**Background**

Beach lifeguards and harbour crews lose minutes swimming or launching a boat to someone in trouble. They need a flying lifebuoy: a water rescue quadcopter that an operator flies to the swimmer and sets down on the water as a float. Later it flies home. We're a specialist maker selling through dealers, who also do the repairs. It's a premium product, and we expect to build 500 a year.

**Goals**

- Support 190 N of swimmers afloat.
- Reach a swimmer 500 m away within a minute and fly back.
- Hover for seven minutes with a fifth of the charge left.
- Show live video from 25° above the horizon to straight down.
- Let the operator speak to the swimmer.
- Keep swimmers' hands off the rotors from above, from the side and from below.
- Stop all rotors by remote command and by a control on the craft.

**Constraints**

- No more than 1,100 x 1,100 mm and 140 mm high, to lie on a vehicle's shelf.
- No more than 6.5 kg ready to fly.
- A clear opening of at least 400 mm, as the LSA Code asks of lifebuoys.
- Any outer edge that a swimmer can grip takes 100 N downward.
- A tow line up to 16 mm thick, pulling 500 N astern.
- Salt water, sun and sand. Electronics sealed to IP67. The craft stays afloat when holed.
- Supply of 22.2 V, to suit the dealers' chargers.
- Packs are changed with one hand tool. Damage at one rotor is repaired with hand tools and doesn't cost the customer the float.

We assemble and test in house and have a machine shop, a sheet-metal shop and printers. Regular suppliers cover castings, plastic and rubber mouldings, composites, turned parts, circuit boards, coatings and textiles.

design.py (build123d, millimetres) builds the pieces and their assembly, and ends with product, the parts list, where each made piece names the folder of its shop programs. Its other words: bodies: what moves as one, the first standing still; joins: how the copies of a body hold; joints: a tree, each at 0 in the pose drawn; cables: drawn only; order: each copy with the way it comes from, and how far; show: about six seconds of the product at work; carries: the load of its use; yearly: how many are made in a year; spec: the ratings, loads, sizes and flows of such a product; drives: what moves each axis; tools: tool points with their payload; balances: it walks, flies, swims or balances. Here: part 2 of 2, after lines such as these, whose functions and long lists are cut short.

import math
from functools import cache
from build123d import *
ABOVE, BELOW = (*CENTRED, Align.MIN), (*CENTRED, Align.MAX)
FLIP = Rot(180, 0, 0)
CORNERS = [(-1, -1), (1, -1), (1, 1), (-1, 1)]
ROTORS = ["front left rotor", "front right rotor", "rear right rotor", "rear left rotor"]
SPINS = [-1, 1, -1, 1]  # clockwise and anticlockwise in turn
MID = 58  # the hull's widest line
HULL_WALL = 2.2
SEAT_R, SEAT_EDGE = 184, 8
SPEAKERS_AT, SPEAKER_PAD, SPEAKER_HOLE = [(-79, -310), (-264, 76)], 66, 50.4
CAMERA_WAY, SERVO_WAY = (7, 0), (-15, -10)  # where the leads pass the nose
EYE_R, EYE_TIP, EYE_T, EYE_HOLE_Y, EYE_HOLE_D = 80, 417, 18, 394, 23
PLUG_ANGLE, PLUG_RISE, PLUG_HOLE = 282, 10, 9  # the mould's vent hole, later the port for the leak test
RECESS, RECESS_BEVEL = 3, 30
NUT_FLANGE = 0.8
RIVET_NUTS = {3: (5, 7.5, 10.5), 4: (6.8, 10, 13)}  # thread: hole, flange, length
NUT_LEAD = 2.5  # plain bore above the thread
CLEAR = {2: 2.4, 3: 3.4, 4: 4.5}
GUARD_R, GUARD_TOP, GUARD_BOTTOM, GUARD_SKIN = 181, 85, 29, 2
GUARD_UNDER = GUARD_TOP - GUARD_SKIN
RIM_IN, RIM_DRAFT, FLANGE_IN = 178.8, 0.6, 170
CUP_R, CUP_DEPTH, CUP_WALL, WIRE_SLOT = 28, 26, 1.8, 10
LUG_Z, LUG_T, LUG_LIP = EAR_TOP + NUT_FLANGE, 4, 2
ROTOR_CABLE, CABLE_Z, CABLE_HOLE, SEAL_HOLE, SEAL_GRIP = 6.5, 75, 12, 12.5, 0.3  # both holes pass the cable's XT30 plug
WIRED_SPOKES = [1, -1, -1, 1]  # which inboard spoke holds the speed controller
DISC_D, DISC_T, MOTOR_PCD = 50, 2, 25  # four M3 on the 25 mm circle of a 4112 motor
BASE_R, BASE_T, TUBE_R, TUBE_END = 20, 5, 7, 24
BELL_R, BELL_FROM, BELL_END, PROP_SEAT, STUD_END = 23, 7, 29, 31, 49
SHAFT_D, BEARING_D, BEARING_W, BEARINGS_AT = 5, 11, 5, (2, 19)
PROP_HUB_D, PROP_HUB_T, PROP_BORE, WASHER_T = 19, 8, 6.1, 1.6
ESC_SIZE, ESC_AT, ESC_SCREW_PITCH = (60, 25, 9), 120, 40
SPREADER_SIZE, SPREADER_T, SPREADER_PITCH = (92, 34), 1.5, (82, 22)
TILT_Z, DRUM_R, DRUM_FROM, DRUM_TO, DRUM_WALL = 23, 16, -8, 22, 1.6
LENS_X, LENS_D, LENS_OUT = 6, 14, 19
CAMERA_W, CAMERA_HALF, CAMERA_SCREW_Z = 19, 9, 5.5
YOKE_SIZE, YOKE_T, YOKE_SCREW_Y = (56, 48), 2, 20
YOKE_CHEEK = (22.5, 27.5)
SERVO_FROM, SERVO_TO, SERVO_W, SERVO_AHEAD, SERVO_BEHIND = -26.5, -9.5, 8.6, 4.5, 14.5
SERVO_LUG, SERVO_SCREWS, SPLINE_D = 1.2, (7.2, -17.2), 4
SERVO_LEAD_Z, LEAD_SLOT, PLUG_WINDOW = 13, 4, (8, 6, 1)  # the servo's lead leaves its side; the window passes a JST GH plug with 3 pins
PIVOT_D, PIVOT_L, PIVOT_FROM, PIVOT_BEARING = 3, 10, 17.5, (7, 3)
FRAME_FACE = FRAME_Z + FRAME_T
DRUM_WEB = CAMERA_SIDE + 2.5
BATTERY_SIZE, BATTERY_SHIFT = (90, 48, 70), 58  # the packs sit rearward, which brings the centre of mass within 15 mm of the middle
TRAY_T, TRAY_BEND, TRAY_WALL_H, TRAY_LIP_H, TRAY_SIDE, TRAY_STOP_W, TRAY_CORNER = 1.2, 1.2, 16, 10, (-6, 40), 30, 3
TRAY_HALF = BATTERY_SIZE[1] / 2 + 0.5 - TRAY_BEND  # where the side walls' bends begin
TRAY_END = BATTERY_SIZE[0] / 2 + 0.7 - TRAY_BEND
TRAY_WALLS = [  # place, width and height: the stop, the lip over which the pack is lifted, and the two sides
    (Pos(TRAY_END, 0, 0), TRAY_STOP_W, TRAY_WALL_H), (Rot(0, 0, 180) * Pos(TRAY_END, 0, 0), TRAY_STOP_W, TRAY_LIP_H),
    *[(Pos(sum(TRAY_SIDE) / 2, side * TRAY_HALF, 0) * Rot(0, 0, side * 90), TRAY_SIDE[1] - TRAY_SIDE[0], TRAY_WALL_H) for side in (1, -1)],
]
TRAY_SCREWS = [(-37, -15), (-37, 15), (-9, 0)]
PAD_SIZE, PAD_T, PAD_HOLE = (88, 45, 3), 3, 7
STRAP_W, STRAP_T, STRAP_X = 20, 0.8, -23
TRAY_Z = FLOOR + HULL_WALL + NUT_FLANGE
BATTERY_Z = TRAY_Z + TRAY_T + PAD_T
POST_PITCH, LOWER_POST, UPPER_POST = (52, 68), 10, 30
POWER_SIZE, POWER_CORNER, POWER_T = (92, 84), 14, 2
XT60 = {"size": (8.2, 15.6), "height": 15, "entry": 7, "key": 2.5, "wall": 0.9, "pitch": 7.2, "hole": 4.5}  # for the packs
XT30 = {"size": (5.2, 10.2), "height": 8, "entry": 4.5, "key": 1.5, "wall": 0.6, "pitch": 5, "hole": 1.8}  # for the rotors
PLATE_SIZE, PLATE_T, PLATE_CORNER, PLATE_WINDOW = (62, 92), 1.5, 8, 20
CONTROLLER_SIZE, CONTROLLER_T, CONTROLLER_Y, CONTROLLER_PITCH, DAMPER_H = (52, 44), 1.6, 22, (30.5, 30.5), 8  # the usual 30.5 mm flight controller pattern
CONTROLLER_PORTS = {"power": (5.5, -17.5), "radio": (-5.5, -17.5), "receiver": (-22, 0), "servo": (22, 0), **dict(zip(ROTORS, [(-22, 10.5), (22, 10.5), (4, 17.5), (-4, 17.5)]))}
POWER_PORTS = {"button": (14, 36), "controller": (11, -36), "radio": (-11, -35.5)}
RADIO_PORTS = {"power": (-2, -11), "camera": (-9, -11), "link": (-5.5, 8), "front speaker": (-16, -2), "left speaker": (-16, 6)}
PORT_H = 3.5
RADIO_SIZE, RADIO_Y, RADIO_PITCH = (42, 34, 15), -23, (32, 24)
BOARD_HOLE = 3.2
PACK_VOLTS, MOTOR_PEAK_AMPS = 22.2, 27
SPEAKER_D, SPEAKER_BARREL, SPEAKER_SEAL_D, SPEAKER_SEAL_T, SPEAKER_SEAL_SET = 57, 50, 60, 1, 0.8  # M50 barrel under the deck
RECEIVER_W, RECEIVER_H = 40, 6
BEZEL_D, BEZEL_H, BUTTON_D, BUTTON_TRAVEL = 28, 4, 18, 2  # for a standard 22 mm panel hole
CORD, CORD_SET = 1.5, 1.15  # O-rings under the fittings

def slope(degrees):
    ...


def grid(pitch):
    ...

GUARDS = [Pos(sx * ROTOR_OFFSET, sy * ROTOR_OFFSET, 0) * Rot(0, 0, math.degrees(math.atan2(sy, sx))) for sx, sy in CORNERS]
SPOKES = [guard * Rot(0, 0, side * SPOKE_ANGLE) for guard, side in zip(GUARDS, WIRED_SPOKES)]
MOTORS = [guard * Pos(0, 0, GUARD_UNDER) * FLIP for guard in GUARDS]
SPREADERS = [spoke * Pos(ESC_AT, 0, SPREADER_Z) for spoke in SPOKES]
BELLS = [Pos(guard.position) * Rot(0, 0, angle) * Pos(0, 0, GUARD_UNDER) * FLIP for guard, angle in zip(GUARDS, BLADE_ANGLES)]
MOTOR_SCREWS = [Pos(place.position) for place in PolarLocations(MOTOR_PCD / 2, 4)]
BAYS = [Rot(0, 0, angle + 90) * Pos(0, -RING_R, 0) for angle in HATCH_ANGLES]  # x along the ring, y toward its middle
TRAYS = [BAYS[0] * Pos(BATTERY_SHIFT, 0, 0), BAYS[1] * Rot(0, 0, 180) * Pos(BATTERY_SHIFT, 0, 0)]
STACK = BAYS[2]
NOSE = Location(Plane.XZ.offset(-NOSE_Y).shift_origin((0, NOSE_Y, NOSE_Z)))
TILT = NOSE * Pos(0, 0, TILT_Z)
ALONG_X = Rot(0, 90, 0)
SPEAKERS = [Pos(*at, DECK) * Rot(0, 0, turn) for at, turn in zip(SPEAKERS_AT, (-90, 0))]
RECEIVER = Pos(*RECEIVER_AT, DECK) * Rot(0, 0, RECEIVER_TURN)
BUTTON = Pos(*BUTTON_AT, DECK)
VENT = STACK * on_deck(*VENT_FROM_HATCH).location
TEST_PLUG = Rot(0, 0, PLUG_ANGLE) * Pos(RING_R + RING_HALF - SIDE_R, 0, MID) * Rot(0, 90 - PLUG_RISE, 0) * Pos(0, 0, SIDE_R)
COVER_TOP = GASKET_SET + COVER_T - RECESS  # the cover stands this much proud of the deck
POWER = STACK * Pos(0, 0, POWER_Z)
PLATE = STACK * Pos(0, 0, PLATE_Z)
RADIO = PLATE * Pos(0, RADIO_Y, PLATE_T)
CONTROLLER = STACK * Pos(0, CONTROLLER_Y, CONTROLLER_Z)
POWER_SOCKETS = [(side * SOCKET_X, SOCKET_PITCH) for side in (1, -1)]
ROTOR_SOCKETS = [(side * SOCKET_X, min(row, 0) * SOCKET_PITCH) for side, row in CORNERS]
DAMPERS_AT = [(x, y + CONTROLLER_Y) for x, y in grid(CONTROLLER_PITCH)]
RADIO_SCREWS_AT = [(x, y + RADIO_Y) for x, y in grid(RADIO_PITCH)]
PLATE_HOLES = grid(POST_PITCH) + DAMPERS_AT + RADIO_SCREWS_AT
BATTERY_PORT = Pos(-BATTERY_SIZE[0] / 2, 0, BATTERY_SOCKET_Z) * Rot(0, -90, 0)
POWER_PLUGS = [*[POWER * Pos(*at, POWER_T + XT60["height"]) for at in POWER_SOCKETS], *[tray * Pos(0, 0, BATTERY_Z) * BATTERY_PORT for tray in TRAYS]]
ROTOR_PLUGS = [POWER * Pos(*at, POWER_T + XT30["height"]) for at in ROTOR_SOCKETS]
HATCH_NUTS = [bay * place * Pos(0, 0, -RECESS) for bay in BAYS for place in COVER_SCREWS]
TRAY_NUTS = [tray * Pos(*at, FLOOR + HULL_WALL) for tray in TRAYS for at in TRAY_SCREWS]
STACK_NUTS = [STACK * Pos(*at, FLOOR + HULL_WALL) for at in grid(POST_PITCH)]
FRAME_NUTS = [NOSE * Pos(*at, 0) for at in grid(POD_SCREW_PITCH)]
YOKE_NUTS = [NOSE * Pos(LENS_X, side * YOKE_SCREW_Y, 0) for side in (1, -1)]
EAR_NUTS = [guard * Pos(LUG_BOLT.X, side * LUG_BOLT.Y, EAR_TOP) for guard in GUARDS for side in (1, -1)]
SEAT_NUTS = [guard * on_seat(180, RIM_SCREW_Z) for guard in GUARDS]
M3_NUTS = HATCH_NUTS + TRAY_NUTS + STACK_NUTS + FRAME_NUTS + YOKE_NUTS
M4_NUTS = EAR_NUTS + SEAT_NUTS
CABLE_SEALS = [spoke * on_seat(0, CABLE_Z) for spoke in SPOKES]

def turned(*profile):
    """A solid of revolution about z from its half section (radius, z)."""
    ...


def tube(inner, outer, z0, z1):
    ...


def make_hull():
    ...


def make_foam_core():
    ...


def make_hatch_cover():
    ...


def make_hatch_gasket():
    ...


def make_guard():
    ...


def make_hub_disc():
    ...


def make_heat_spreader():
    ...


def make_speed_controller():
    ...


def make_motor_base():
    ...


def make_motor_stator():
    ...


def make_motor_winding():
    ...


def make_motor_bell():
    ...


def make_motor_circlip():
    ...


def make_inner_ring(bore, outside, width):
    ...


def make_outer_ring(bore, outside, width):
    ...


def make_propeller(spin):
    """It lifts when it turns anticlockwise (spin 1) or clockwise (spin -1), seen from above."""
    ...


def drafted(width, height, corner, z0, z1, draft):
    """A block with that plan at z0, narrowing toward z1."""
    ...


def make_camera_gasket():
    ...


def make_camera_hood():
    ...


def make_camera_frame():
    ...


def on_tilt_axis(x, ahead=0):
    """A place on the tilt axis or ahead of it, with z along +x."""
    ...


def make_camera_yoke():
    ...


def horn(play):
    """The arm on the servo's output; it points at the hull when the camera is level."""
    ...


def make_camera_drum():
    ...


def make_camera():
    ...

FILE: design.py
def make_servo_case():
    with BuildPart() as case:
        with BuildSketch(Plane.YZ.offset(SERVO_FROM)):
            with Locations((0, (SERVO_AHEAD - SERVO_BEHIND) / 2)):
                RectangleRounded(SERVO_W, SERVO_AHEAD + SERVO_BEHIND, 1)
        extrude(amount=SERVO_TO - SERVO_FROM)
        with BuildSketch(Plane.YZ.offset(SERVO_FROM)):
            SlotCenterPoint((0, sum(SERVO_SCREWS) / 2), (0, SERVO_SCREWS[0]), 4.6)
            with Locations(*[(0, z) for z in SERVO_SCREWS]):
                Circle(CLEAR[2] / 2, mode=Mode.SUBTRACT)
        extrude(amount=SERVO_LUG)
        add(ALONG_X * tube(0, SPLINE_D / 2 + 0.03, SERVO_TO - 4, SERVO_TO), mode=Mode.SUBTRACT)
    return case.part


def make_servo_output():
    with BuildPart() as output:
        add([ALONG_X * tube(0, SPLINE_D / 2, SERVO_TO - 4, DRUM_FROM), horn(0)])
    return output.part


# ================================================================ battery bays
def tray_wall(width, height):
    """A wall bent up from the tray's edge, which lies along y; it leaves toward +x."""
    outer = TRAY_BEND + TRAY_T
    with BuildPart() as wall:
        with BuildSketch(Plane.XZ):
            with Locations((0, outer)):
                Circle(outer)
                Circle(TRAY_BEND, mode=Mode.SUBTRACT)
            Rectangle(outer, outer, align=Align.MIN, mode=Mode.INTERSECT)
            with Locations((TRAY_BEND, outer)):
                Rectangle(TRAY_T, height - outer, align=Align.MIN)
        extrude(amount=width / 2, both=True)
        fillet(wall.edges().filter_by(Axis.X).group_by(Axis.Z)[-1], TRAY_CORNER)
    return wall.part


def make_battery_tray():
    with BuildPart() as tray:
        with BuildSketch():
            RectangleRounded(2 * TRAY_END, 2 * TRAY_HALF, TRAY_CORNER)
            with Locations(*TRAY_SCREWS):
                Circle(CLEAR[3] / 2, mode=Mode.SUBTRACT)
        extrude(amount=TRAY_T)
        add([place * tray_wall(width, height) for place, width, height in TRAY_WALLS])
    return tray.part


def make_battery_pad():
    with BuildPart() as sheet:
        with BuildSketch():
            RectangleRounded(*PAD_SIZE)
            with Locations(*TRAY_SCREWS):
                Circle(PAD_HOLE / 2, mode=Mode.SUBTRACT)
        extrude(amount=PAD_T)
    return sheet.part


def make_battery_strap():
    low, high = TRAY_Z - BATTERY_Z, BATTERY_SIZE[2]
    with BuildPart() as strap:
        with BuildSketch(Plane.YZ):
            with Locations((0, (low + high) / 2)):
                Rectangle(BATTERY_SIZE[1], high - low)
            fillet(vertices().group_by(Axis.Y)[-1], 4)
            inside = face()
            offset(amount=STRAP_T)
            add(inside, mode=Mode.SUBTRACT)
            with Locations((0, high + STRAP_T)):  # the hook and loop overlap
                Rectangle(36, 2 * STRAP_T, align=(Align.CENTER, Align.MIN))
        extrude(amount=STRAP_W / 2, both=True)
    return strap.part


def keyed(kind, inset, z0, z1):
    """The outline of an XT connector, with its two cut corners at the minus pin."""
    with BuildPart() as body:
        with BuildSketch(Plane.XY.offset(z0)):
            Rectangle(*[size - 2 * inset for size in kind["size"]])
            chamfer(vertices().group_by(Axis.Y)[-1], kind["key"] - inset / 2)
        extrude(amount=z1 - z0)
    return body.part


def make_battery():
    with BuildPart() as pack:
        Box(*BATTERY_SIZE, align=ABOVE)
        fillet(pack.edges(), 4)
        add(BATTERY_PORT * keyed(XT60, XT60["wall"], -XT60["entry"], 0), mode=Mode.SUBTRACT)
    return pack.part


def make_socket(kind):
    with BuildPart() as socket:
        add(keyed(kind, 0, 0, kind["height"]))
        add(keyed(kind, kind["wall"], kind["height"] - kind["entry"], kind["height"]), mode=Mode.SUBTRACT)
        with GridLocations(0, kind["pitch"], 1, 2):
            Cylinder(kind["hole"] / 2 - 0.1, POWER_T + 1, align=BELOW)
    return socket.part


def make_plug(kind):
    with BuildPart() as plug:
        add([keyed(kind, 0, 0, kind["height"]), keyed(kind, kind["wall"] - 0.02, -kind["entry"], 0)])
    return plug.part


# ================================================================ control bay
def make_power_board():
    with BuildPart() as board:
        with BuildSketch():
            Rectangle(*POWER_SIZE)
            chamfer(vertices(), POWER_CORNER)
            with Locations(*grid(POST_PITCH)):
                Circle(BOARD_HOLE / 2, mode=Mode.SUBTRACT)
            for kind, places in ((XT60, POWER_SOCKETS), (XT30, ROTOR_SOCKETS)):
                with Locations(*places), GridLocations(0, kind["pitch"], 1, 2):
                    Circle(kind["hole"] / 2, mode=Mode.SUBTRACT)
        extrude(amount=POWER_T)
    return board.part


def make_flight_controller():
    with BuildPart() as board:
        with BuildSketch():
            RectangleRounded(*CONTROLLER_SIZE, 3)
            with Locations(*grid(CONTROLLER_PITCH)):
                Circle(BOARD_HOLE / 2, mode=Mode.SUBTRACT)
        extrude(amount=CONTROLLER_T)
    return board.part


def make_electronics_plate():
    """It carries the flight controller and spreads the radio's heat."""
    with BuildPart() as plate:
        with BuildSketch():
            RectangleRounded(*PLATE_SIZE, PLATE_CORNER)
            with Locations(*PLATE_HOLES):
                Circle(CLEAR[3] / 2, mode=Mode.SUBTRACT)
            with Locations((0, CONTROLLER_Y)):
                Circle(PLATE_WINDOW / 2, mode=Mode.SUBTRACT)
        extrude(amount=PLATE_T)
    return plate.part


def make_radio():
    height = RADIO_SIZE[2]
    with BuildPart() as radio:
        Box(*RADIO_SIZE, align=ABOVE)
        fillet(radio.edges().filter_by(Axis.Z), 2)
        with Locations((9, 0, height)), GridLocations(3, 0, 5, 1):  # cooling fins
            Box(1.4, 16, 3, align=ABOVE)
        add([Pos(14, y, height) * turned((0, 0), (3.5, 0), (3.5, 8), (2.8, 9), (2.3, 28), (1.3, 29), (0, 29)) for y in (12.5, -12.5)])  # aerials
        with BuildSketch(Plane.XY.offset(height)):  # sockets
            with Locations(*RADIO_PORTS.values()):
                Rectangle(6, 4.4)
                Rectangle(4.6, 3, mode=Mode.SUBTRACT)
        extrude(amount=PORT_H)
        with Locations(*grid(RADIO_PITCH)):
            Cylinder(1.5, 5.5, align=ABOVE, mode=Mode.SUBTRACT)
    return radio.part


def make_damper():
    with BuildPart() as damper:
        add(turned((0, -6), (1.5, -6), (1.5, 0), (4, 0), (4, 1.5), (3.4, DAMPER_H / 2), (4, DAMPER_H - 1.5), (4, DAMPER_H), (1.5, DAMPER_H), (1.5, DAMPER_H - 4.5), (0, DAMPER_H - 4.5)))
    return damper.part


def make_post(length):
    with BuildPart() as post:
        add([hexagon(5.5, 0, length), tube(0, 1.5, -8, 0)])
        add(tube(0, 1.5, length - 7.5, length), mode=Mode.SUBTRACT)
    return post.part


# ================================================================ deck fittings
def hexagon(flats, z0, z1):
    with BuildPart() as body:
        with BuildSketch(Plane.XY.offset(z0)):
            RegularPolygon(flats / 2, 6, major_radius=False)
        extrude(amount=z1 - z0)
    return body.part


def cord_groove(bore):
    return tube(bore / 2, bore / 2 + 2, 0, CORD_SET)


def make_loudspeaker():
    rim, barrel = SPEAKER_D / 2, SPEAKER_BARREL / 2
    cone = [(rim - 0.4, 1.6), (24.5, 1.6), (21.5, 0.9), (16.5, -1), (15.5, -1), (12.5, -2.4), (11.5, -2.4), (8, -4), (6, -2.8), (3, -1.7), (0, -1.3)]
    return turned((0, -21), (13, -21), (13, -14), (barrel - 2, -11), (barrel, -10), (barrel, 0), (rim, 0), (rim, 1.2), *cone)


def make_speaker_seal():
    return tube(SPEAKER_HOLE / 2, SPEAKER_SEAL_D / 2, 0, SPEAKER_SEAL_T)


def make_speaker_nut():
    with BuildPart() as nut:
        add(tube(SPEAKER_BARREL / 2, SPEAKER_BARREL / 2 + 4, 0, 5))
        with PolarLocations(SPEAKER_BARREL / 2 + 5, 12):
            Cylinder(2.5, 12, mode=Mode.SUBTRACT)
    return nut.part


def make_receiver():
    with BuildPart() as case:
        add(drafted(RECEIVER_W, RECEIVER_W, 3, 0, RECEIVER_H, 2))
        chamfer(case.faces().sort_by(Axis.Z)[-1].edges(), 1)
        add(tube(0, 6, -10, 0))
        add(cord_groove(14), mode=Mode.SUBTRACT)
    return case.part


def make_button_body():
    with BuildPart() as body:
        with BuildSketch():
            Circle(BEZEL_D / 2)
            Polygon((-9, 10), (-BEZEL_D / 2 - 6, 1.5), (-BEZEL_D / 2 - 6, -1.5), (-9, -10), align=None)
        extrude(amount=BEZEL_H / 2)
        add(turned((0, -26), (8, -26), (8, -14), (11, -14), (11, 0), (BEZEL_D / 2, 0), (BEZEL_D / 2, BEZEL_H / 2), (BEZEL_D / 2 - 2.5, BEZEL_H), (0, BEZEL_H)))
        add([tube(0, BUTTON_D / 2 + 0.1, -4 - BUTTON_TRAVEL, BEZEL_H), cord_groove(23)], mode=Mode.SUBTRACT)
    return body.part


def make_button_cap():
    with BuildPart() as cap:
        add(tube(0, BUTTON_D / 2, -4, BEZEL_H + BUTTON_TRAVEL))
        fillet(cap.faces().sort_by(Axis.Z)[-1].edges(), 1.5)
    return cap.part


def make_vent():
    with BuildPart() as vent:
        add([hexagon(14, 0, 3), turned((0, -8), (4, -8), (4, 3), (5.5, 3), (5.5, 5), (4.5, 5.8), (0, 5.8))])
        add([tube(0, 2, -8, 4.4), cord_groove(9)], mode=Mode.SUBTRACT)
        with PolarLocations(3.5, 4), Locations((0, 0, 3.8)):
            Box(5, 1.8, 1, mode=Mode.SUBTRACT)
    return vent.part


def make_cable_seal():
    bore, groove = (ROTOR_CABLE - SEAL_GRIP) / 2, SEAL_HOLE / 2 + SEAL_GRIP
    return turned((bore, 1.5), (8, 1.5), (9, -SEAL_GRIP), (groove, -SEAL_GRIP), (groove, SEAL_GRIP - HULL_WALL), (groove + 0.5, SEAL_GRIP - HULL_WALL), (4.4, -10), (bore, -10))


def make_test_plug():
    stem = PLUG_HOLE / 2 + SEAL_GRIP
    return turned((0, -2), (3, -2), (4, 1), (6, 1), (6.5, 0), (stem, 0), (stem, -HULL_WALL), (5.3, -HULL_WALL - 0.2), (3.8, -6), (0, -6))


# ================================================================ standard parts
def make_o_ring(bore):
    with BuildPart() as seal:
        Torus((bore + CORD) / 2, CORD / 2)
    return seal.part


def make_rivet_nut(d):
    hole, flange, length = (size / 2 for size in RIVET_NUTS[d])
    under = -HULL_WALL - 0.1
    return turned((0, -2 * length), (hole - 0.4, -2 * length), (hole, 0.4 - 2 * length), (hole, under - 1.4), (hole + 1.1, under - 0.9), (hole + 1.1, under), (hole, under), (hole, 0),
                  (flange, 0), (flange, NUT_FLANGE), (d / 2 + 0.3, NUT_FLANGE), (d / 2 + 0.3, -NUT_LEAD), (d / 2, -NUT_LEAD), (d / 2, 1 - 2 * length), (0, 1 - 2 * length))


def screw(d, length, head, key):
    """A shank toward -z under a head of that half section, with a hexagon socket."""
    top = head[-1][1]
    with BuildPart() as body:
        add(turned((0, -length), (0.38 * d, -length), (d / 2, 0.12 * d - length), (d / 2, 0), *head, (0, top)))
        add(hexagon(key, 0.35 * top, top), mode=Mode.SUBTRACT)
    return body.part


def make_button_screw(d, length):
    """ISO 7380."""
    return screw(d, length, [(0.95 * d, 0), (0.95 * d, 0.09 * d), (0.85 * d, 0.24 * d), (0.65 * d, 0.43 * d), (0.42 * d, 0.55 * d)], {3: 2, 4: 2.5}[d])


def make_camera_screw():
    """ISO 4762 M2x5."""
    return screw(2, 5, [(1.9, 0), (1.9, 1.8), (1.75, 2)], 1.5)


def make_tapping_screw():
    with BuildPart() as body:
        add(turned((0, -9.5), (0.2, -9.5), (1.1, -7.75), (1.1, 0), (2.1, 0), (2.1, 1.05), (1.4, 1.83), (0, 1.83)))
        with PolarLocations(0, 2, 0, 180), Locations((0, 0, 1.83)):
            Box(2.2, 0.5, 2, mode=Mode.SUBTRACT)
    return body.part


def make_nut(d, flats, height, collar=0):
    with BuildPart() as nut:
        add(hexagon(flats, 0, height))
        if collar:
            add(turned((0, height), (0.47 * flats, height), (0.4 * flats, height + collar), (0, height + collar)))
        Hole(d / 2)
    return nut.part


if __name__ == "__main__":
    guard, cover, gasket, disc = make_guard(), make_hatch_cover(), make_hatch_gasket(), make_hub_disc()
    spreader, esc = make_heat_spreader(), make_speed_controller()
    base, stator, winding, bell, circlip = make_motor_base(), make_motor_stator(), make_motor_winding(), make_motor_bell(), make_motor_circlip()
    inner_ring, outer_ring = make_inner_ring(SHAFT_D, BEARING_D, BEARING_W), make_outer_ring(SHAFT_D, BEARING_D, BEARING_W)
    clockwise, anticlockwise, washer, locknut = make_propeller(-1), make_propeller(1), tube(3.2, 6, 0, WASHER_T), make_nut(6, 10, 5.2, 1.8)
    tray, battery_pad, strap, battery = make_battery_tray(), make_battery_pad(), make_battery_strap(), make_battery()
    power_socket, power_plug, rotor_socket, rotor_plug = make_socket(XT60), make_plug(XT60), make_socket(XT30), make_plug(XT30)
    lower_post, upper_post, damper = make_post(LOWER_POST), make_post(UPPER_POST), make_damper()
    speaker, speaker_seal, speaker_nut, cable_seal = make_loudspeaker(), make_speaker_seal(), make_speaker_nut(), make_cable_seal()
    m3_nut, m4_nut, damper_nut = make_rivet_nut(3), make_rivet_nut(4), make_nut(3, 5.5, 2.4, 1.6)
    m3 = {length: make_button_screw(3, length) for length in (5, 6, 8, 10, 12)}
    m4, m2, tapping = make_button_screw(4, 12), make_camera_screw(), make_tapping_screw()
    propellers = [place * Pos(0, 0, PROP_SEAT + PROP_HUB_T) * FLIP for place in BELLS]
    inside, on_cord = Pos(0, 0, -HULL_WALL) * FLIP, Pos(0, 0, CORD_SET / 2)
    pivot_bearing = TILT * on_tilt_axis(YOKE_CHEEK[1] - PIVOT_BEARING[1])

    assembly = Compound(children=[
        Location() * make_hull(),  # Hull-1
        Location() * make_foam_core(),  # Foam core-1
        *[place * m3_nut for place in M3_NUTS],  # Rivet nut M3
        *[place * m4_nut for place in M4_NUTS],  # Rivet nut M4
        *[place * cable_seal for place in CABLE_SEALS],  # Cable seal
        TEST_PLUG * make_test_plug(),  # Test plug-1
        *[place * guard for place in GUARDS],  # Guard
        *[place * Pos(0, 0, NUT_FLANGE + LUG_T) * m4 for place in EAR_NUTS],  # Guard screw
        *[place * Pos(0, 0, SEAT_R - RIM_IN - 0.18) * m4 for place in SEAT_NUTS],  # Guard screw
        *[place * Pos(0, 0, GUARD_TOP) * disc for place in GUARDS],  # Hub disc
        *[place * at * Pos(0, 0, GUARD_TOP + DISC_T) * m3[8] for place in GUARDS for at in MOTOR_SCREWS],  # Motor screw
        *[place * base for place in MOTORS],  # Motor base
        *[place * stator for place in MOTORS],  # Motor stator
        *[place * winding for place in MOTORS],  # Motor winding
        *[place * Pos(0, 0, z) * outer_ring for place in MOTORS for z in BEARINGS_AT],  # Motor bearing outer ring
        *[place * Pos(0, 0, z) * inner_ring for place in BELLS for z in BEARINGS_AT],  # Motor bearing inner ring
        *[place * bell for place in BELLS],  # Motor bell
        *[place * Pos(0, 0, 1.3) * circlip for place in BELLS],  # Motor circlip
        *[place * clockwise for place in propellers[0::2]],  # Propeller clockwise
        *[place * anticlockwise for place in propellers[1::2]],  # Propeller anticlockwise
        *[place * FLIP * washer for place in propellers],  # Propeller washer
        *[place * FLIP * Pos(0, 0, WASHER_T) * locknut for place in propellers],  # Propeller nut
        *[place * spreader for place in SPREADERS],  # Heat spreader
        *[place * Pos(0, 0, SPREADER_T) * esc for place in SPREADERS],  # Speed controller
        *[place * Pos(side * ESC_SCREW_PITCH / 2, 0, 0) * FLIP * m3[6] for place in SPREADERS for side in (1, -1)],  # Speed controller screw
        *[place * Pos(*at, 0) * FLIP * tapping for place in SPREADERS for at in grid(SPREADER_PITCH)],  # Spreader screw
        *[place * gasket for place in BAYS],  # Hatch gasket
        *[place * cover for place in BAYS],  # Hatch cover
        *[place * Pos(0, 0, RECESS + COVER_TOP) * m3[12] for place in HATCH_NUTS],  # Hatch screw
        *[place * Pos(0, 0, TRAY_Z) * tray for place in TRAYS],  # Battery tray
        *[place * Pos(0, 0, NUT_FLANGE + TRAY_T) * m3[10] for place in TRAY_NUTS],  # Tray screw
        *[place * Pos(0, 0, TRAY_Z + TRAY_T) * battery_pad for place in TRAYS],  # Battery pad
        *[place * Pos(0, 0, BATTERY_Z) * battery for place in TRAYS],  # Battery
        *[place * Pos(STRAP_X, 0, BATTERY_Z) * strap for place in TRAYS],  # Battery strap
        *[place * Pos(0, 0, NUT_FLANGE) * lower_post for place in STACK_NUTS],  # Lower post
        POWER * make_power_board(),  # Power board-1
        *[POWER * Pos(*at, POWER_T) * power_socket for at in POWER_SOCKETS],  # Power socket
        *[POWER * Pos(*at, POWER_T) * rotor_socket for at in ROTOR_SOCKETS],  # Rotor socket
        *[place * power_plug for place in POWER_PLUGS],  # Power plug
        *[place * rotor_plug for place in ROTOR_PLUGS],  # Rotor plug
        *[POWER * Pos(*at, POWER_T) * upper_post for at in grid(POST_PITCH)],  # Upper post
        PLATE * make_electronics_plate(),  # Electronics plate-1
        *[PLATE * Pos(*at, PLATE_T) * m3[8] for at in grid(POST_PITCH)],  # Plate screw
        RADIO * make_radio(),  # Radio-1
        *[PLATE * Pos(*at, 0) * FLIP * m3[6] for at in RADIO_SCREWS_AT],  # Radio screw
        *[PLATE * Pos(*at, PLATE_T) * damper for at in DAMPERS_AT],  # Damper
        *[PLATE * Pos(*at, 0) * FLIP * damper_nut for at in DAMPERS_AT],  # Damper nut
        CONTROLLER * make_flight_controller(),  # Flight controller-1
        *[CONTROLLER * Pos(*at, CONTROLLER_T) * m3[5] for at in grid(CONTROLLER_PITCH)],  # Controller screw
        *[place * speaker_seal for place in SPEAKERS],  # Speaker seal
        *[place * Pos(0, 0, SPEAKER_SEAL_SET) * speaker for place in SPEAKERS],  # Loudspeaker
        *[place * inside * speaker_nut for place in SPEAKERS],  # Speaker nut
        RECEIVER * make_receiver(),  # Satellite receiver-1
        RECEIVER * on_cord * make_o_ring(14),  # Receiver O-ring-1
        RECEIVER * inside * make_nut(12, 17, 4),  # Receiver nut-1
        BUTTON * make_button_body(),  # Button body-1
        BUTTON * make_button_cap(),  # Button cap-1
        BUTTON * on_cord * make_o_ring(23),  # Button O-ring-1
        BUTTON * inside * make_nut(22, 25, 3),  # Button nut-1
        VENT * make_vent(),  # Vent-1
        VENT * on_cord * make_o_ring(9),  # Vent O-ring-1
        VENT * inside * Pos(0, 0, 0.15) * make_nut(8, 11, 3),  # Vent nut-1
        NOSE * make_camera_yoke(),  # Camera yoke-1
        *[place * Pos(0, 0, NUT_FLANGE + YOKE_T) * m3[10] for place in YOKE_NUTS],  # Yoke screw
        TILT * make_servo_case(),  # Servo case-1
        TILT * make_servo_output(),  # Servo output-1
        *[TILT * on_tilt_axis(SERVO_FROM, z) * FLIP * tapping for z in SERVO_SCREWS],  # Servo screw
        TILT * make_camera_drum(),  # Camera drum-1
        TILT * Pos(LENS_X, 0, 0) * make_camera(),  # Camera-1
        *[TILT * on_tilt_axis(DRUM_WEB, side * CAMERA_SCREW_Z) * m2 for side in (1, -1)],  # Camera screw
        TILT * on_tilt_axis(PIVOT_FROM) * tube(0, PIVOT_D / 2, 0, PIVOT_L),  # Pivot pin-1
        pivot_bearing * make_inner_ring(PIVOT_D, *PIVOT_BEARING),  # Pivot bearing inner ring-1
        pivot_bearing * make_outer_ring(PIVOT_D, *PIVOT_BEARING),  # Pivot bearing outer ring-1
        NOSE * make_camera_gasket(),  # Camera gasket-1
        NOSE * make_camera_hood(),  # Camera hood-1
        NOSE * make_camera_frame(),  # Camera frame-1
        *[place * Pos(0, 0, FRAME_FACE) * make_button_screw(3, 14) for place in FRAME_NUTS],  # Frame screw
    ])


# ================================================================ product
def copies(piece, first, last=None):
    return [f"{piece}-{k}" for k in range(first, (last or first) + 1)]


def share(piece, index, each=1):
    """The copies of a piece that belong to the rotor, bay or fitting with that index."""
    return copies(piece, index * each + 1, (index + 1) * each)


def spot_on(place, x=0, y=0, z=0):
    return (place * Pos(x, y, z)).position


def way(place, x=0, y=0, z=0):
    """A direction at a place, in the product's frame."""
    return [round(v, 5) for v in spot_on(place, x, y, z) - place.position]


def put(names, direction=None, travel=30, **more):
    return {"put": names, **({"from": direction, "travel": travel} if direction else {}), **more}


def thread(d, pitch, start, end, male=False):
    return {"male": male, "d": d, "pitch": pitch, "from": list(start), "to": list(end)}


def axial(d, pitch, z0, z1, male=False, at=(0, 0)):
    return thread(d, pitch, (*at, z0), (*at, z1), male)


def made(name, material, finish):
    return {name: {"folder": name.lower().replace(" ", "_"), "material": material, "finish": finish}}


def bought(name, finish, material, grams, *threads, **more):
    return {"bought": name, "finish": finish, "material": material, "grams": grams, **({"threads": list(threads)} if threads else {}), **more}


def stainless(name):
    return {"bought": name, "material": "stainless steel 316", "finish": "stainless steel"}


UP, DOWN, AHEAD = [0, 0, 1], [0, 0, -1], [0, -1, 0]
RED, GUARD_RED, BLACK = "#d81c36 plastic", "#e22b3c plastic", "#1a1a1c plastic"
MOTOR = "waterproof brushless outrunner motor 4112, 500 rpm/V, 22.2 V 600 W, 20 A steady, stainless bearings"
SERVO = "metal-gear micro servo 5 V 1 W, 0.1 N m, with its arm"
SWITCH = "latching changeover push button switch 22 mm, IP67, 36 V 2 A, blue lamp"
PROPELLERS = ["Propeller clockwise-1", "Propeller anticlockwise-1", "Propeller clockwise-2", "Propeller anticlockwise-2"]

pieces = {
    **made("Hull", "HDPE", RED),
    **made("Guard", "PP-GF30", GUARD_RED),
    **made("Hub disc", "phenolic laminate", "#2b2b2d plastic"),
    **made("Heat spreader", "aluminium 5052-H32", "aluminium"),
    **made("Hatch cover", "ASA", RED),
    **made("Hatch gasket", "foam", "#8c1424 plastic"),  # closed-cell EPDM sponge
    **made("Battery tray", "aluminium 5052-H32", "aluminium"),
    **made("Battery pad", "rubber EPDM", "black rubber"),
    **made("Power board", "FR4", "green"),
    **made("Flight controller", "FR4", "blue"),
    **made("Electronics plate", "aluminium 5052-H32", "aluminium"),
    **made("Speaker seal", "silicone", "#e8c8c8 plastic"),
    **made("Camera gasket", "foam", "black rubber"),  # closed-cell EPDM sponge
    **made("Camera hood", "PC", "clear"),
    **made("Camera frame", "ASA", BLACK),
    **made("Camera yoke", "PA12", "#2e2e30 plastic"),
    **made("Camera drum", "PA12", "#2e2e30 plastic"),
    # Rigid foam, poured between two dams in the rear necks; it fills the hollow up to the wall and keeps a flooded hull afloat
    "Foam core": bought("two-part polyurethane resin, rises to a rigid closed-cell core of 35 kg/m3", "#efe3b0 plastic", "resin", 155),
    # The rivet nuts' knurl and the seal under their heads aren't drawn
    "Rivet nut M3": bought("closed-end knurled blind rivet nut M3 with under-head seal", "stainless steel", "stainless steel 316", 1.2, axial(3, 0.5, -NUT_LEAD, 1 - RIVET_NUTS[3][2]), set=True),
    "Rivet nut M4": bought("closed-end knurled blind rivet nut M4 with under-head seal", "stainless steel", "stainless steel 316", 2.8, axial(4, 0.7, -NUT_LEAD, 1 - RIVET_NUTS[4][2]), set=True),
    "Cable seal": bought("sealing cable grommet IP67, size M12, 12.5 mm hole, 4 to 7 mm cable", "black rubber", "rubber EPDM", 1.2),
    "Test plug": bought("blanking plug, 9 mm hole", "#a81428 plastic", "rubber EPDM", 0.5),
    "Motor base": bought(MOTOR, "black paint", "aluminium 6061-T6", 14, *[axial(3, 0.5, 0, BASE_T, at=tuple(place.position)[:2]) for place in MOTOR_SCREWS]),
    "Motor stator": bought(MOTOR, "#3f6b4a paint", "electrical steel M270-35A", 46),
    "Motor winding": bought(MOTOR, "copper", "copper", 30),
    "Motor bearing outer ring": bought(MOTOR, "stainless steel", "stainless steel 420", 1.3),
    "Motor bearing inner ring": bought(MOTOR, "stainless steel", "stainless steel 420", 0.6),
    "Motor bell": bought(MOTOR, "black paint", "aluminium 7075-T6", 48, axial(6, 1, PROP_SEAT + 6, STUD_END, True)),
    "Motor circlip": bought(MOTOR, "stainless steel", "stainless spring steel 301", 0.2),
    "Propeller clockwise": bought("carbon propeller 12 x 4.5, clockwise", "#232325 plastic", "PA6-GF30", 16),
    "Propeller anticlockwise": bought("carbon propeller 12 x 4.5, anticlockwise", "#232325 plastic", "PA6-GF30", 16),
    "Propeller washer": stainless("ISO7089 M6"),
    "Propeller nut": stainless("ISO7040 M6"),
    "Speed controller": bought("potted brushless speed controller 6S 22.2 V 40 A, IP68", BLACK, "aluminium 6061-T6", 28, *[axial(3, 0.5, 0, 5.5, at=(side * ESC_SCREW_PITCH / 2, 0)) for side in (1, -1)]),
    "Battery": bought("hard-case lithium polymer battery pack 6S 22.2 V 4500 mAh 25C with 80 A fuse, protection board, thermistor and XT60 socket", "#2a55b8 plastic", "ABS", 620),
    "Battery strap": bought("hook and loop battery strap 20 x 300", "black fabric", "fabric", 5),
    "Power socket": bought("XT60 board socket, 60 A", "#f0c020 plastic", "PA6", 3.5),
    "Power plug": bought("XT60 cable plug, 60 A", "#f0c020 plastic", "PA6", 4),  # male at the pack and female at the board, drawn alike
    "Rotor socket": bought("XT30 board socket, 30 A", "#f0c020 plastic", "PA6", 1),
    "Rotor plug": bought("XT30 cable plug, 30 A", "#f0c020 plastic", "PA6", 1.2),
    "Lower post": bought("hexagon spacer M3 x 10, male and female, with nylon locking patch", "aluminium", "aluminium 6061-T6", 0.7, axial(3, 0.5, 0, -8, True), axial(3, 0.5, LOWER_POST, LOWER_POST - 7.5)),
    "Upper post": bought("hexagon spacer M3 x 30, male and female, with nylon locking patch", "aluminium", "aluminium 6061-T6", 2.1, axial(3, 0.5, 0, -8, True), axial(3, 0.5, UPPER_POST, UPPER_POST - 7.5)),
    "Damper": bought("anti-vibration bobbin M3, 8 x 8, male and female", "black rubber", "rubber NR", 1.2, axial(3, 0.5, 0, -6, True), axial(3, 0.5, DAMPER_H, DAMPER_H - 4.5)),
    "Damper nut": stainless("ISO10511 M3"),
    "Radio": bought("radio control, video and audio link module 12 V 4 W with two aerials", "#55585e paint", "aluminium 6061-T6", 42, *[axial(3, 0.5, 0, 5.5, at=at) for at in grid(RADIO_PITCH)]),
    "Loudspeaker": bought("waterproof panel loudspeaker 57 mm, 8 ohm 2 W, M50 barrel", "#0e0e10 plastic", "ABS", 30, axial(SPEAKER_BARREL, 1.5, -1, -10, True)),
    "Speaker nut": bought("plastic ring nut M50 x 1.5", BLACK, "PA6", 3.5, axial(SPEAKER_BARREL, 1.5, 0, 5)),
    "Satellite receiver": bought("satellite receiver module with patch antenna and compass, 5 V 0.3 W, IP67, M12 stud", "#303032 plastic", "ASA", 22, axial(12, 1, -1, -10, True)),
    "Receiver O-ring": {"bought": "ORING 14x1.5", "material": "rubber EPDM"},
    "Receiver nut": bought("plastic panel nut M12 x 1", BLACK, "PA6", 0.7, axial(12, 1, 0, 4)),
    "Button body": bought(SWITCH, BLACK, "PA6", 14, axial(22, 1, -1, -14, True)),
    "Button cap": bought(SWITCH, "#4f56c8 plastic", "PC", 2),
    "Button O-ring": {"bought": "ORING 23x1.5", "material": "rubber EPDM"},
    "Button nut": bought("plastic panel nut M22 x 1", BLACK, "PA6", 0.6, axial(22, 1, 0, 3)),
    "Vent": bought("membrane pressure vent M8 x 1, IP68", "stainless steel", "stainless steel 316", 7, axial(8, 1, -1, -8, True)),
    "Vent O-ring": {"bought": "ORING 9x1.5", "material": "rubber EPDM"},
    "Vent nut": bought("plastic panel nut M8 x 1", BLACK, "PA6", 0.2, axial(8, 1, 0, 3)),
    "Servo case": bought(SERVO, "#3a3d44 plastic", "ABS", 6),
    "Servo output": bought(SERVO, "steel", "stainless steel 303", 0.8),
    "Camera": bought("micro video camera 19 mm, 12 V 1 W", "#101012 plastic", "ABS", 9, *[thread(2, 0.4, (CAMERA_W / 2, 0, z), (CAMERA_W / 2 - 3.5, 0, z)) for z in (CAMERA_SCREW_Z, -CAMERA_SCREW_Z)]),
    "Pivot pin": stainless("ISO2338 3x10"),
    "Pivot bearing inner ring": {"bought": "BEARING 683"},
    "Pivot bearing outer ring": {"bought": "BEARING 683"},
    "Guard screw": stainless("ISO7380 M4x12 with nylon locking patch"),
    "Motor screw": stainless("ISO7380 M3x8 with nylon locking patch"),
    "Speed controller screw": stainless("ISO7380 M3x6 with nylon locking patch"),
    "Spreader screw": stainless("TAPPING 2.2x9.5"),
    "Hatch screw": stainless("ISO7380 M3x12 with nylon locking patch"),
    "Tray screw": stainless("ISO7380 M3x10 with nylon locking patch"),
    "Plate screw": stainless("ISO7380 M3x8 with nylon locking patch"),
    "Radio screw": stainless("ISO7380 M3x6 with nylon locking patch"),
    "Controller screw": stainless("ISO7380 M3x5 with nylon locking patch"),
    "Yoke screw": stainless("ISO7380 M3x10 with nylon locking patch"),
    "Servo screw": stainless("TAPPING 2.2x9.5"),
    "Camera screw": stainless("ISO4762 M2x5 with nylon locking patch"),
    "Frame screw": stainless("ISO7380 M3x14 with nylon locking patch"),
}


def motor_fixed(k):
    return [*share("Motor base", k), *share("Motor stator", k), *share("Motor winding", k), *share("Motor bearing outer ring", k, 2)]


def motor_turning(k):
    return [*share("Motor bell", k), *share("Motor circlip", k), *share("Motor bearing inner ring", k, 2)]


def nut_steps(piece, places):
    return [put(share(piece, k), way(place, z=1), 20) for k, place in enumerate(places)]

def through_hatch(name, place, bay, drop):
    """A panel nut goes down through a hatch, along under the deck and up onto its fitting."""
    across = bay.position - spot_on(place, z=-drop)
    return {"put": [name], "path": [way(place, z=-drop), [across.X, across.Y, 0], [0, 0, drop + 30]]}


def fitting_steps():
    steps = [put(copies("Speaker seal", 1, 2) + ["Receiver O-ring-1", "Button O-ring-1", "Vent O-ring-1"], UP, 10)]
    steps += [put(copies("Loudspeaker", 1, 2) + ["Satellite receiver-1"], UP), put(["Vent-1"], way(VENT, z=1)), put(["Button body-1", "Button cap-1"], UP, 40)]
    nuts = [("Speaker nut-1", SPEAKERS[0], STACK), ("Speaker nut-2", SPEAKERS[1], BAYS[1]), ("Receiver nut-1", RECEIVER, STACK), ("Button nut-1", BUTTON, BAYS[0]), ("Vent nut-1", VENT, STACK)]
    return steps + [through_hatch(*nut, 35) for nut in nuts]


def rotor_steps(k):
    cooled = [put(share("Heat spreader", k)), put(share("Speed controller", k), UP), put(share("Speed controller screw", k, 2), DOWN)]
    unit = [put(share("Guard", k)), put(motor_fixed(k) + motor_turning(k), DOWN, 60), put(share("Hub disc", k), UP), put(share("Motor screw", k, 4), UP),
            put([f"@speed controller {k + 1}"], DOWN, 50), put(share("Spreader screw", k, 4), DOWN, 50),
            put([PROPELLERS[k]], DOWN, 40), put(share("Propeller washer", k), DOWN), put(share("Propeller nut", k), DOWN)]
    return [{"group": f"speed controller {k + 1}", "steps": cooled}, {"group": f"rotor unit {k + 1}", "steps": unit}, put([f"@rotor unit {k + 1}"], UP, 100),
            put(share("Guard screw", k, 2), UP, 40), put(share("Guard screw", len(EAR_NUTS) + k), way(SEAT_NUTS[k], z=1), 20)]


def control_bay_steps():
    board = [put(["Power board-1"]), put(copies("Power socket", 1, 2) + copies("Rotor socket", 1, 4), UP)]
    plate = [put(["Electronics plate-1"]), put(["Radio-1"], UP), put(copies("Radio screw", 1, 4), DOWN), put(copies("Damper", 1, 4), UP), put(copies("Damper nut", 1, 4), DOWN)]
    return [put(copies("Lower post", 1, 4), UP, 120), {"group": "power board", "steps": board}, put(["@power board"], UP, 120), put(copies("Upper post", 1, 4), UP, 120),
            put(copies("Power plug", 1, 2) + copies("Rotor plug", 1, 4), UP, 100),
            {"group": "plate", "steps": plate}, put(["@plate"], UP, 90), put(copies("Plate screw", 1, 4), UP, 80),
            put(["Flight controller-1"], UP, 70), put(copies("Controller screw", 1, 4), UP, 70)]


def camera_steps():
    left, right = [-1, 0, 0], [1, 0, 0]
    drum = [put(["Camera drum-1"]), put(["Camera-1"], [0, 1, 0], 40), put(copies("Camera screw", 1, 2), right, 15)]
    # The pin is pressed in flush on the bench, with the inner ring on the anvil; the pair then slides into drum and yoke with epoxy.
    pivot = [put(["Pivot bearing inner ring-1", "Pivot bearing outer ring-1"]), put(["Pivot pin-1"], left, 15)]
    gimbal = [put(["Camera yoke-1"]), put(["@drum"], AHEAD, 45), put(["Servo case-1", "Servo output-1"], left), put(copies("Servo screw", 1, 2), left, 15), put(["@pivot"], right, 15)]
    return [{"group": "drum", "steps": drum}, {"group": "pivot", "steps": pivot}, {"group": "gimbal", "steps": gimbal}, put(["@gimbal"], AHEAD), put(copies("Yoke screw", 1, 2), AHEAD, 50),
            *[put([name], AHEAD, 60) for name in ("Camera gasket-1", "Camera hood-1", "Camera frame-1")], put(copies("Frame screw", 1, 4), AHEAD, 60)]


def battery_steps(k):
    slide = [[0, 0, TRAY_LIP_H - TRAY_T], way(TRAYS[k], x=-BATTERY_SHIFT), [0, 0, 120]]
    return [put(share("Battery tray", k), path=slide), put(share("Tray screw", k, 3), UP, 120), put(share("Battery pad", k), path=slide), put(share("Battery", k), path=slide),
            put(share("Battery strap", k), in_place="threaded"),  # it is laid under the tray before that is screwed down, and only closed here
            put(share("Power plug", len(POWER_SOCKETS) + k), path=[way(TRAYS[k], x=-15), [0, 0, 80]])]


def hatch_steps(k):
    return [{"group": f"hatch {k + 1}", "steps": [put(share("Hatch cover", k)), put(share("Hatch gasket", k), DOWN)]}, put([f"@hatch {k + 1}"], UP)]


order = [
    put(["Hull-1"]), *nut_steps("Rivet nut M3", M3_NUTS), *nut_steps("Rivet nut M4", M4_NUTS),
    put(["Foam core-1"], in_place="poured"), *nut_steps("Test plug", [TEST_PLUG]),
    *nut_steps("Cable seal", CABLE_SEALS),  # each rides on its rotor's cable and is pushed in after the plug, just before the guard is set down
    *fitting_steps(), *[step for k in range(4) for step in rotor_steps(k)], *camera_steps(), *control_bay_steps(), *battery_steps(0), *battery_steps(1),
    *[step for k in range(len(BAYS)) for step in hatch_steps(k)], *nut_steps("Hatch screw", HATCH_NUTS),
]

joins = [
    *[[name, "Hull-1", "stake"] for name in copies("Rivet nut M3", 1, len(M3_NUTS)) + copies("Rivet nut M4", 1, len(M4_NUTS))],
    *[[name, "Hull-1", "snap"] for name in copies("Cable seal", 1, 4) + ["Test plug-1"]],
    *[[name, "Power board-1", "solder"] for name in copies("Power socket", 1, 2) + copies("Rotor socket", 1, 4)],
    # The plugs hold by their sprung pins and are pulled by hand
    *[[plug, socket, "press"] for plug, socket in zip(copies("Power plug", 1, 4), copies("Power socket", 1, 2) + copies("Battery", 1, 2))],
    *[[f"Rotor plug-{k}", f"Rotor socket-{k}", "press"] for k in range(1, 5)],
    *[[f"Battery pad-{k}", f"Battery tray-{k}", "glue"] for k in (1, 2)],
    *[[f"Battery strap-{k}", f"Battery-{k}", "tie"] for k in (1, 2)],  # closed by hook and loop round pack and tray
    ["Pivot pin-1", "Camera drum-1", "glue"], ["Pivot pin-1", "Pivot bearing inner ring-1", "press"], ["Pivot bearing outer ring-1", "Camera yoke-1", "glue"],
]


def in_bay(x, y, z):
    return spot_on(STACK, x, y, z)


def in_ring(radius, angle, z):
    return Vector(radius, 0, z).rotate(Axis.Z, angle)


def rise(start, z):
    """A terminal, and the corner plumb over or under it."""
    return [start, Vector(start.X, start.Y, z)]


def land(end, z):
    return rise(end, z)[::-1]


def lead(d, finish, *corners, first="frame"):
    """A cable along those corners, each rounded to a bend of 3.3 diameters."""
    headings = [(b - a).normalized() for a, b in zip(corners, corners[1:])]
    points = [(corners[0], headings[0])]
    for corner, before, after in zip(corners[1:], headings, headings[1:]):
        reach = max(3.3 * d * slope(before.get_angle(after) / 2), d)
        points += [(corner - before * reach, before), (corner + after * reach, after)]
    points.append((corners[-1], headings[-1]))
    return {"d": d, "finish": finish, "through": [[first if k == 0 else "frame", *[[round(v, 3) for v in item] for item in point]] for k, point in enumerate(points)]}


SHEATH, PLUS, SIGNAL = "black rubber", "#c0201c plastic", "#d8d8d0 plastic"
ON_POWER = {name: spot_on(POWER, *spot, POWER_T + PORT_H) for name, spot in POWER_PORTS.items()}
ON_CONTROLLER = {name: spot_on(CONTROLLER, *spot, CONTROLLER_T + PORT_H) for name, spot in CONTROLLER_PORTS.items()}
ON_RADIO = {name: spot_on(RADIO, *spot, RADIO_SIZE[2] + 1) for name, spot in RADIO_PORTS.items()}


def through_neck(side, radius, z):
    """Through the front right (1) or front left (-1) neck, toward the control bay."""
    return [in_ring(radius + more, 270 + side * angle, z) for angle, more in ((62, 6), (45, 0), (32, 8))]


def pack_leads(side, pack, board):
    """A twisted pair; the left one runs low until it has passed under the compass. It has more turns than drawn"""
    end, start = XT60["height"], 0 if side > 0 else math.pi
    for pin, finish in ((-1, PLUS), (1, SHEATH)):
        y, twisted = pin * XT60["pitch"] / 2, []
        for k, spot in enumerate(through_neck(side, 226, 70 if side > 0 else 42), 1):
            angle, inward = start + (2 * math.pi - start) * k / 4, -Vector(spot.X, spot.Y).normalized()
            twisted.append(spot + (inward * math.cos(angle) + Vector(0, 0, math.sin(angle))) * 1.25 * y)
        riser = rise(in_bay(-72, 24 + y, 40), 76) if side < 0 else []
        yield lead(4.2, finish, spot_on(pack, y=y, z=end), spot_on(pack, y=y, z=end + 25), *twisted, *riser, *land(spot_on(board, y=y, z=end), 76 - 2 * pin))


def rotor_leads(k):
    spoke, plug, (side, row), end = SPOKES[k], ROTOR_PLUGS[k], CORNERS[k], XT30["height"]
    near, far, root = ESC_AT - ESC_SIZE[0] / 2, ESC_AT + ESC_SIZE[0] / 2, GUARD_UNDER - BASE_T - 0.5
    for phase in (-1, 0, 1):
        y = 2.9 * phase
        yield lead(2.8, SHEATH, spot_on(spoke, 14, y + 2 * WIRED_SPOKES[k], root), spot_on(spoke, BELL_R - 2, y + 1.4 * WIRED_SPOKES[k], root + 2),
                   spot_on(spoke, CUP_R + 8, y, root + 2), spot_on(spoke, near - 12, 2 * y, CABLE_Z), spot_on(spoke, near, 2 * y, CABLE_Z))
    z = 66 if row > 0 else CABLE_Z
    inside = [Vector(side * 350, 0, z), Vector(side * 310, -105, z), *through_neck(side, 240, z), in_bay(side * 80, 2, z)] if row > 0 else []
    yield lead(ROTOR_CABLE, SHEATH, spot_on(spoke, far, 0, CABLE_Z), spot_on(spoke, SEAT_R + 26, 0, CABLE_Z), *inside, *land(spot_on(plug, z=end), z))
    z, over = 80 - 2 * row, [in_bay(side * 13, 14, 78)] if row > 0 else []
    yield lead(1.6, SIGNAL, *rise(spot_on(plug, y=-4.3 * row, z=end), z), *over, *land(ON_CONTROLLER[ROTORS[k]], z))


def servo_leads():
    root = spot_on(NOSE, SERVO_WAY[0], -SERVO_W / 2, SERVO_LEAD_Z)
    corners = [spot_on(NOSE, *SERVO_WAY, SERVO_LEAD_Z), spot_on(NOSE, *SERVO_WAY, -18), in_bay(-30, -66, 44), in_bay(27, -62, 44), in_bay(27, -52, 87), *land(ON_CONTROLLER["servo"], 87)]
    for core, finish in ((-1, SHEATH), (0, PLUS), (1, SIGNAL)):
        beside = Vector(1.1, -0.5, 0) * core
        yield lead(1, finish, root + beside, *[corner + beside + Vector(0, 0, -1.1 * core) for corner in corners])


# The harness. The small leads end in latching JST GH plugs with one pin count for each pin-out of a board, the 12 V lead in a JST ZE plug; they aren't drawn
# Rails: 22.2 V from two fused 6S packs in parallel, 52 A in hover and 108 A at the peak, half from each by a 4 mm2 pair and XT60 plugs (60 A) to the power board;
#   5 V 1 A and 12 V 1 A from the power board's two step-down converters, behind a 2 A fuse; 3.3 V 0.15 A from the flight controller's regulator.
# Each rotor motor, 27 A at the peak: its 40 A speed controller, three 1.5 mm2 phase wires in the spoke, and one sealed cable with 2 x 2.5 mm2 to an XT30
#   socket (30 A) of the power board; that cable's signal pair goes on to its own socket on the flight controller. The motors have no brakes, encoders or fans.
# Tilt servo, 5 V 0.2 A: flight controller, three wires through the nose. Camera, 12 V 0.1 A: radio, lead through the nose with a slack loop.
# Satellite receiver and compass, 5 V: flight controller, six-core lead. Inertial sensor and barometer: on the flight controller.
# Loudspeakers: the radio's amplifier, a pair each. Radio, 12 V 0.75 A with camera and loudspeakers: power board; sticks, remote stop and telemetry by its link to the flight controller.
# Power and stop button: five-core lead to the power board. One contact charges the MOSFETs' gates; the other empties them within 1 ms, which cuts the packs from every drive.
cables = [
    *pack_leads(1, POWER_PLUGS[2], POWER_PLUGS[0]), *pack_leads(-1, POWER_PLUGS[3], POWER_PLUGS[1]), *[one for k in range(4) for one in rotor_leads(k)],
    lead(3, SIGNAL, *rise(spot_on(BUTTON, z=-26), 76), *through_neck(1, 232, 44), in_bay(40, 58, 44), *land(ON_POWER["button"], 44)),
    lead(2.4, PLUS, *rise(ON_POWER["controller"], 44), in_bay(9, -55, 44), in_bay(5.5, -55, 88), *land(ON_CONTROLLER["power"], 88)),
    lead(2.4, PLUS, *rise(ON_POWER["radio"], 44), in_bay(-9, -55, 44), in_bay(-2, -55, 85), *land(ON_RADIO["power"], 85)),
    lead(2.4, SIGNAL, *rise(ON_RADIO["link"], 85), *land(ON_CONTROLLER["radio"], 85)),
    lead(3, SHEATH, *rise(spot_on(RECEIVER, z=-10), 94), *land(ON_CONTROLLER["receiver"], 94)),
    lead(2.4, SHEATH, *rise(spot_on(SPEAKERS[0], z=SPEAKER_SEAL_SET - 21), 87), *land(ON_RADIO["front speaker"], 87)),
    lead(2.4, SHEATH, *rise(spot_on(SPEAKERS[1], z=SPEAKER_SEAL_SET - 21), 87), in_ring(246, 185, 87), *through_neck(-1, 238, 87), *land(ON_RADIO["left speaker"], 87)),
    *servo_leads(),
    lead(1.4, SHEATH, spot_on(TILT, LENS_X, 0, -CAMERA_HALF), spot_on(NOSE, *CAMERA_WAY, -8), in_bay(-52, -58, 60), in_bay(-30, -50, 66), in_bay(-22, -62, 82),
         *land(ON_RADIO["camera"], 82), first="camera"),
]

product = {
    "name": "Flying lifebuoy",
    "yearly": 500,
    "balances": True,
    "pieces": pieces,
    "bodies": {
        "frame": ["Hull-1"],
        **{name: [*motor_turning(k), PROPELLERS[k], *share("Propeller washer", k), *share("Propeller nut", k)] for k, name in enumerate(ROTORS)},
        "camera": ["Camera drum-1", "Camera-1", *copies("Camera screw", 1, 2), "Servo output-1", "Pivot pin-1", "Pivot bearing inner ring-1"],
    },
    "joins": joins,
    "joints": [
        *[{"name": name, "type": "hinge", "on": "frame", "moves": name, "at": list(place.position), "axis": UP} for name, place in zip(ROTORS, MOTORS)],
        {"name": "camera tilt", "type": "hinge", "on": "frame", "moves": "camera", "at": list(TILT.position), "axis": [1, 0, 0], "range": [-30, 90]},
    ],
    "drives": [
        # 500 rpm/V gives 0.019 N m an ampere. Hovering takes 14.5 N a rotor behind the grille: 7,700 rpm and 0.29 N m.
        # On full packs 27 A gives 10,000 rpm and 24 N, which is 1.7 times the weight.
        *[{"joint": name, "by": [f"Motor stator-{k + 1}", f"Motor bell-{k + 1}"], "rated": 0.35, "peak": 0.5, "speed": 10000 * 6} for k, name in enumerate(ROTORS)],
        {"joint": "camera tilt", "by": ["Servo case-1", "Servo output-1"], "rated": 0.05, "peak": 0.1, "speed": 60},
    ],
    "tools": [{"on": "Camera-1", "at": list((TILT * Pos(LENS_X, 0, LENS_OUT)).position), "payload_kg": 0}],
    "cables": cables,
    "order": order,
    "show": [
        {"move": {name: 360 * spin for name, spin in zip(ROTORS, SPINS)}, "seconds": 1.5},
        {"move": {**{name: 1800 * spin for name, spin in zip(ROTORS, SPINS)}, "camera tilt": 85}, "seconds": 2.5, "steady": True},
        {"move": {**{name: 2880 * spin for name, spin in zip(ROTORS, SPINS)}, "camera tilt": 0}, "seconds": 2},
    ],
    "carries": [{"on": ["Hull-1"], "newtons": 190}],
    "spec": {
        "size": [987, 987, 123], "volts": PACK_VOLTS, "ip": 67,
        "grams": 5000,
        "loads": [
            {"on": "Motor base-1", "newtons": 29, "way": UP, "at": list(MOTORS[0].position)},  # full thrust and a fifth more
            {"on": "Guard-2", "newtons": 100, "way": DOWN, "at": list(spot_on(GUARDS[1], GUARD_R - 2, 0, GUARD_TOP))},  # twice what a swimmer can put on a rim afloat
            {"on": "Hull-1", "newtons": 500, "way": [0, 1, 0], "at": [0, EYE_HOLE_Y + EYE_HOLE_D / 2, MID]},  # tow line
        ],
    },
}
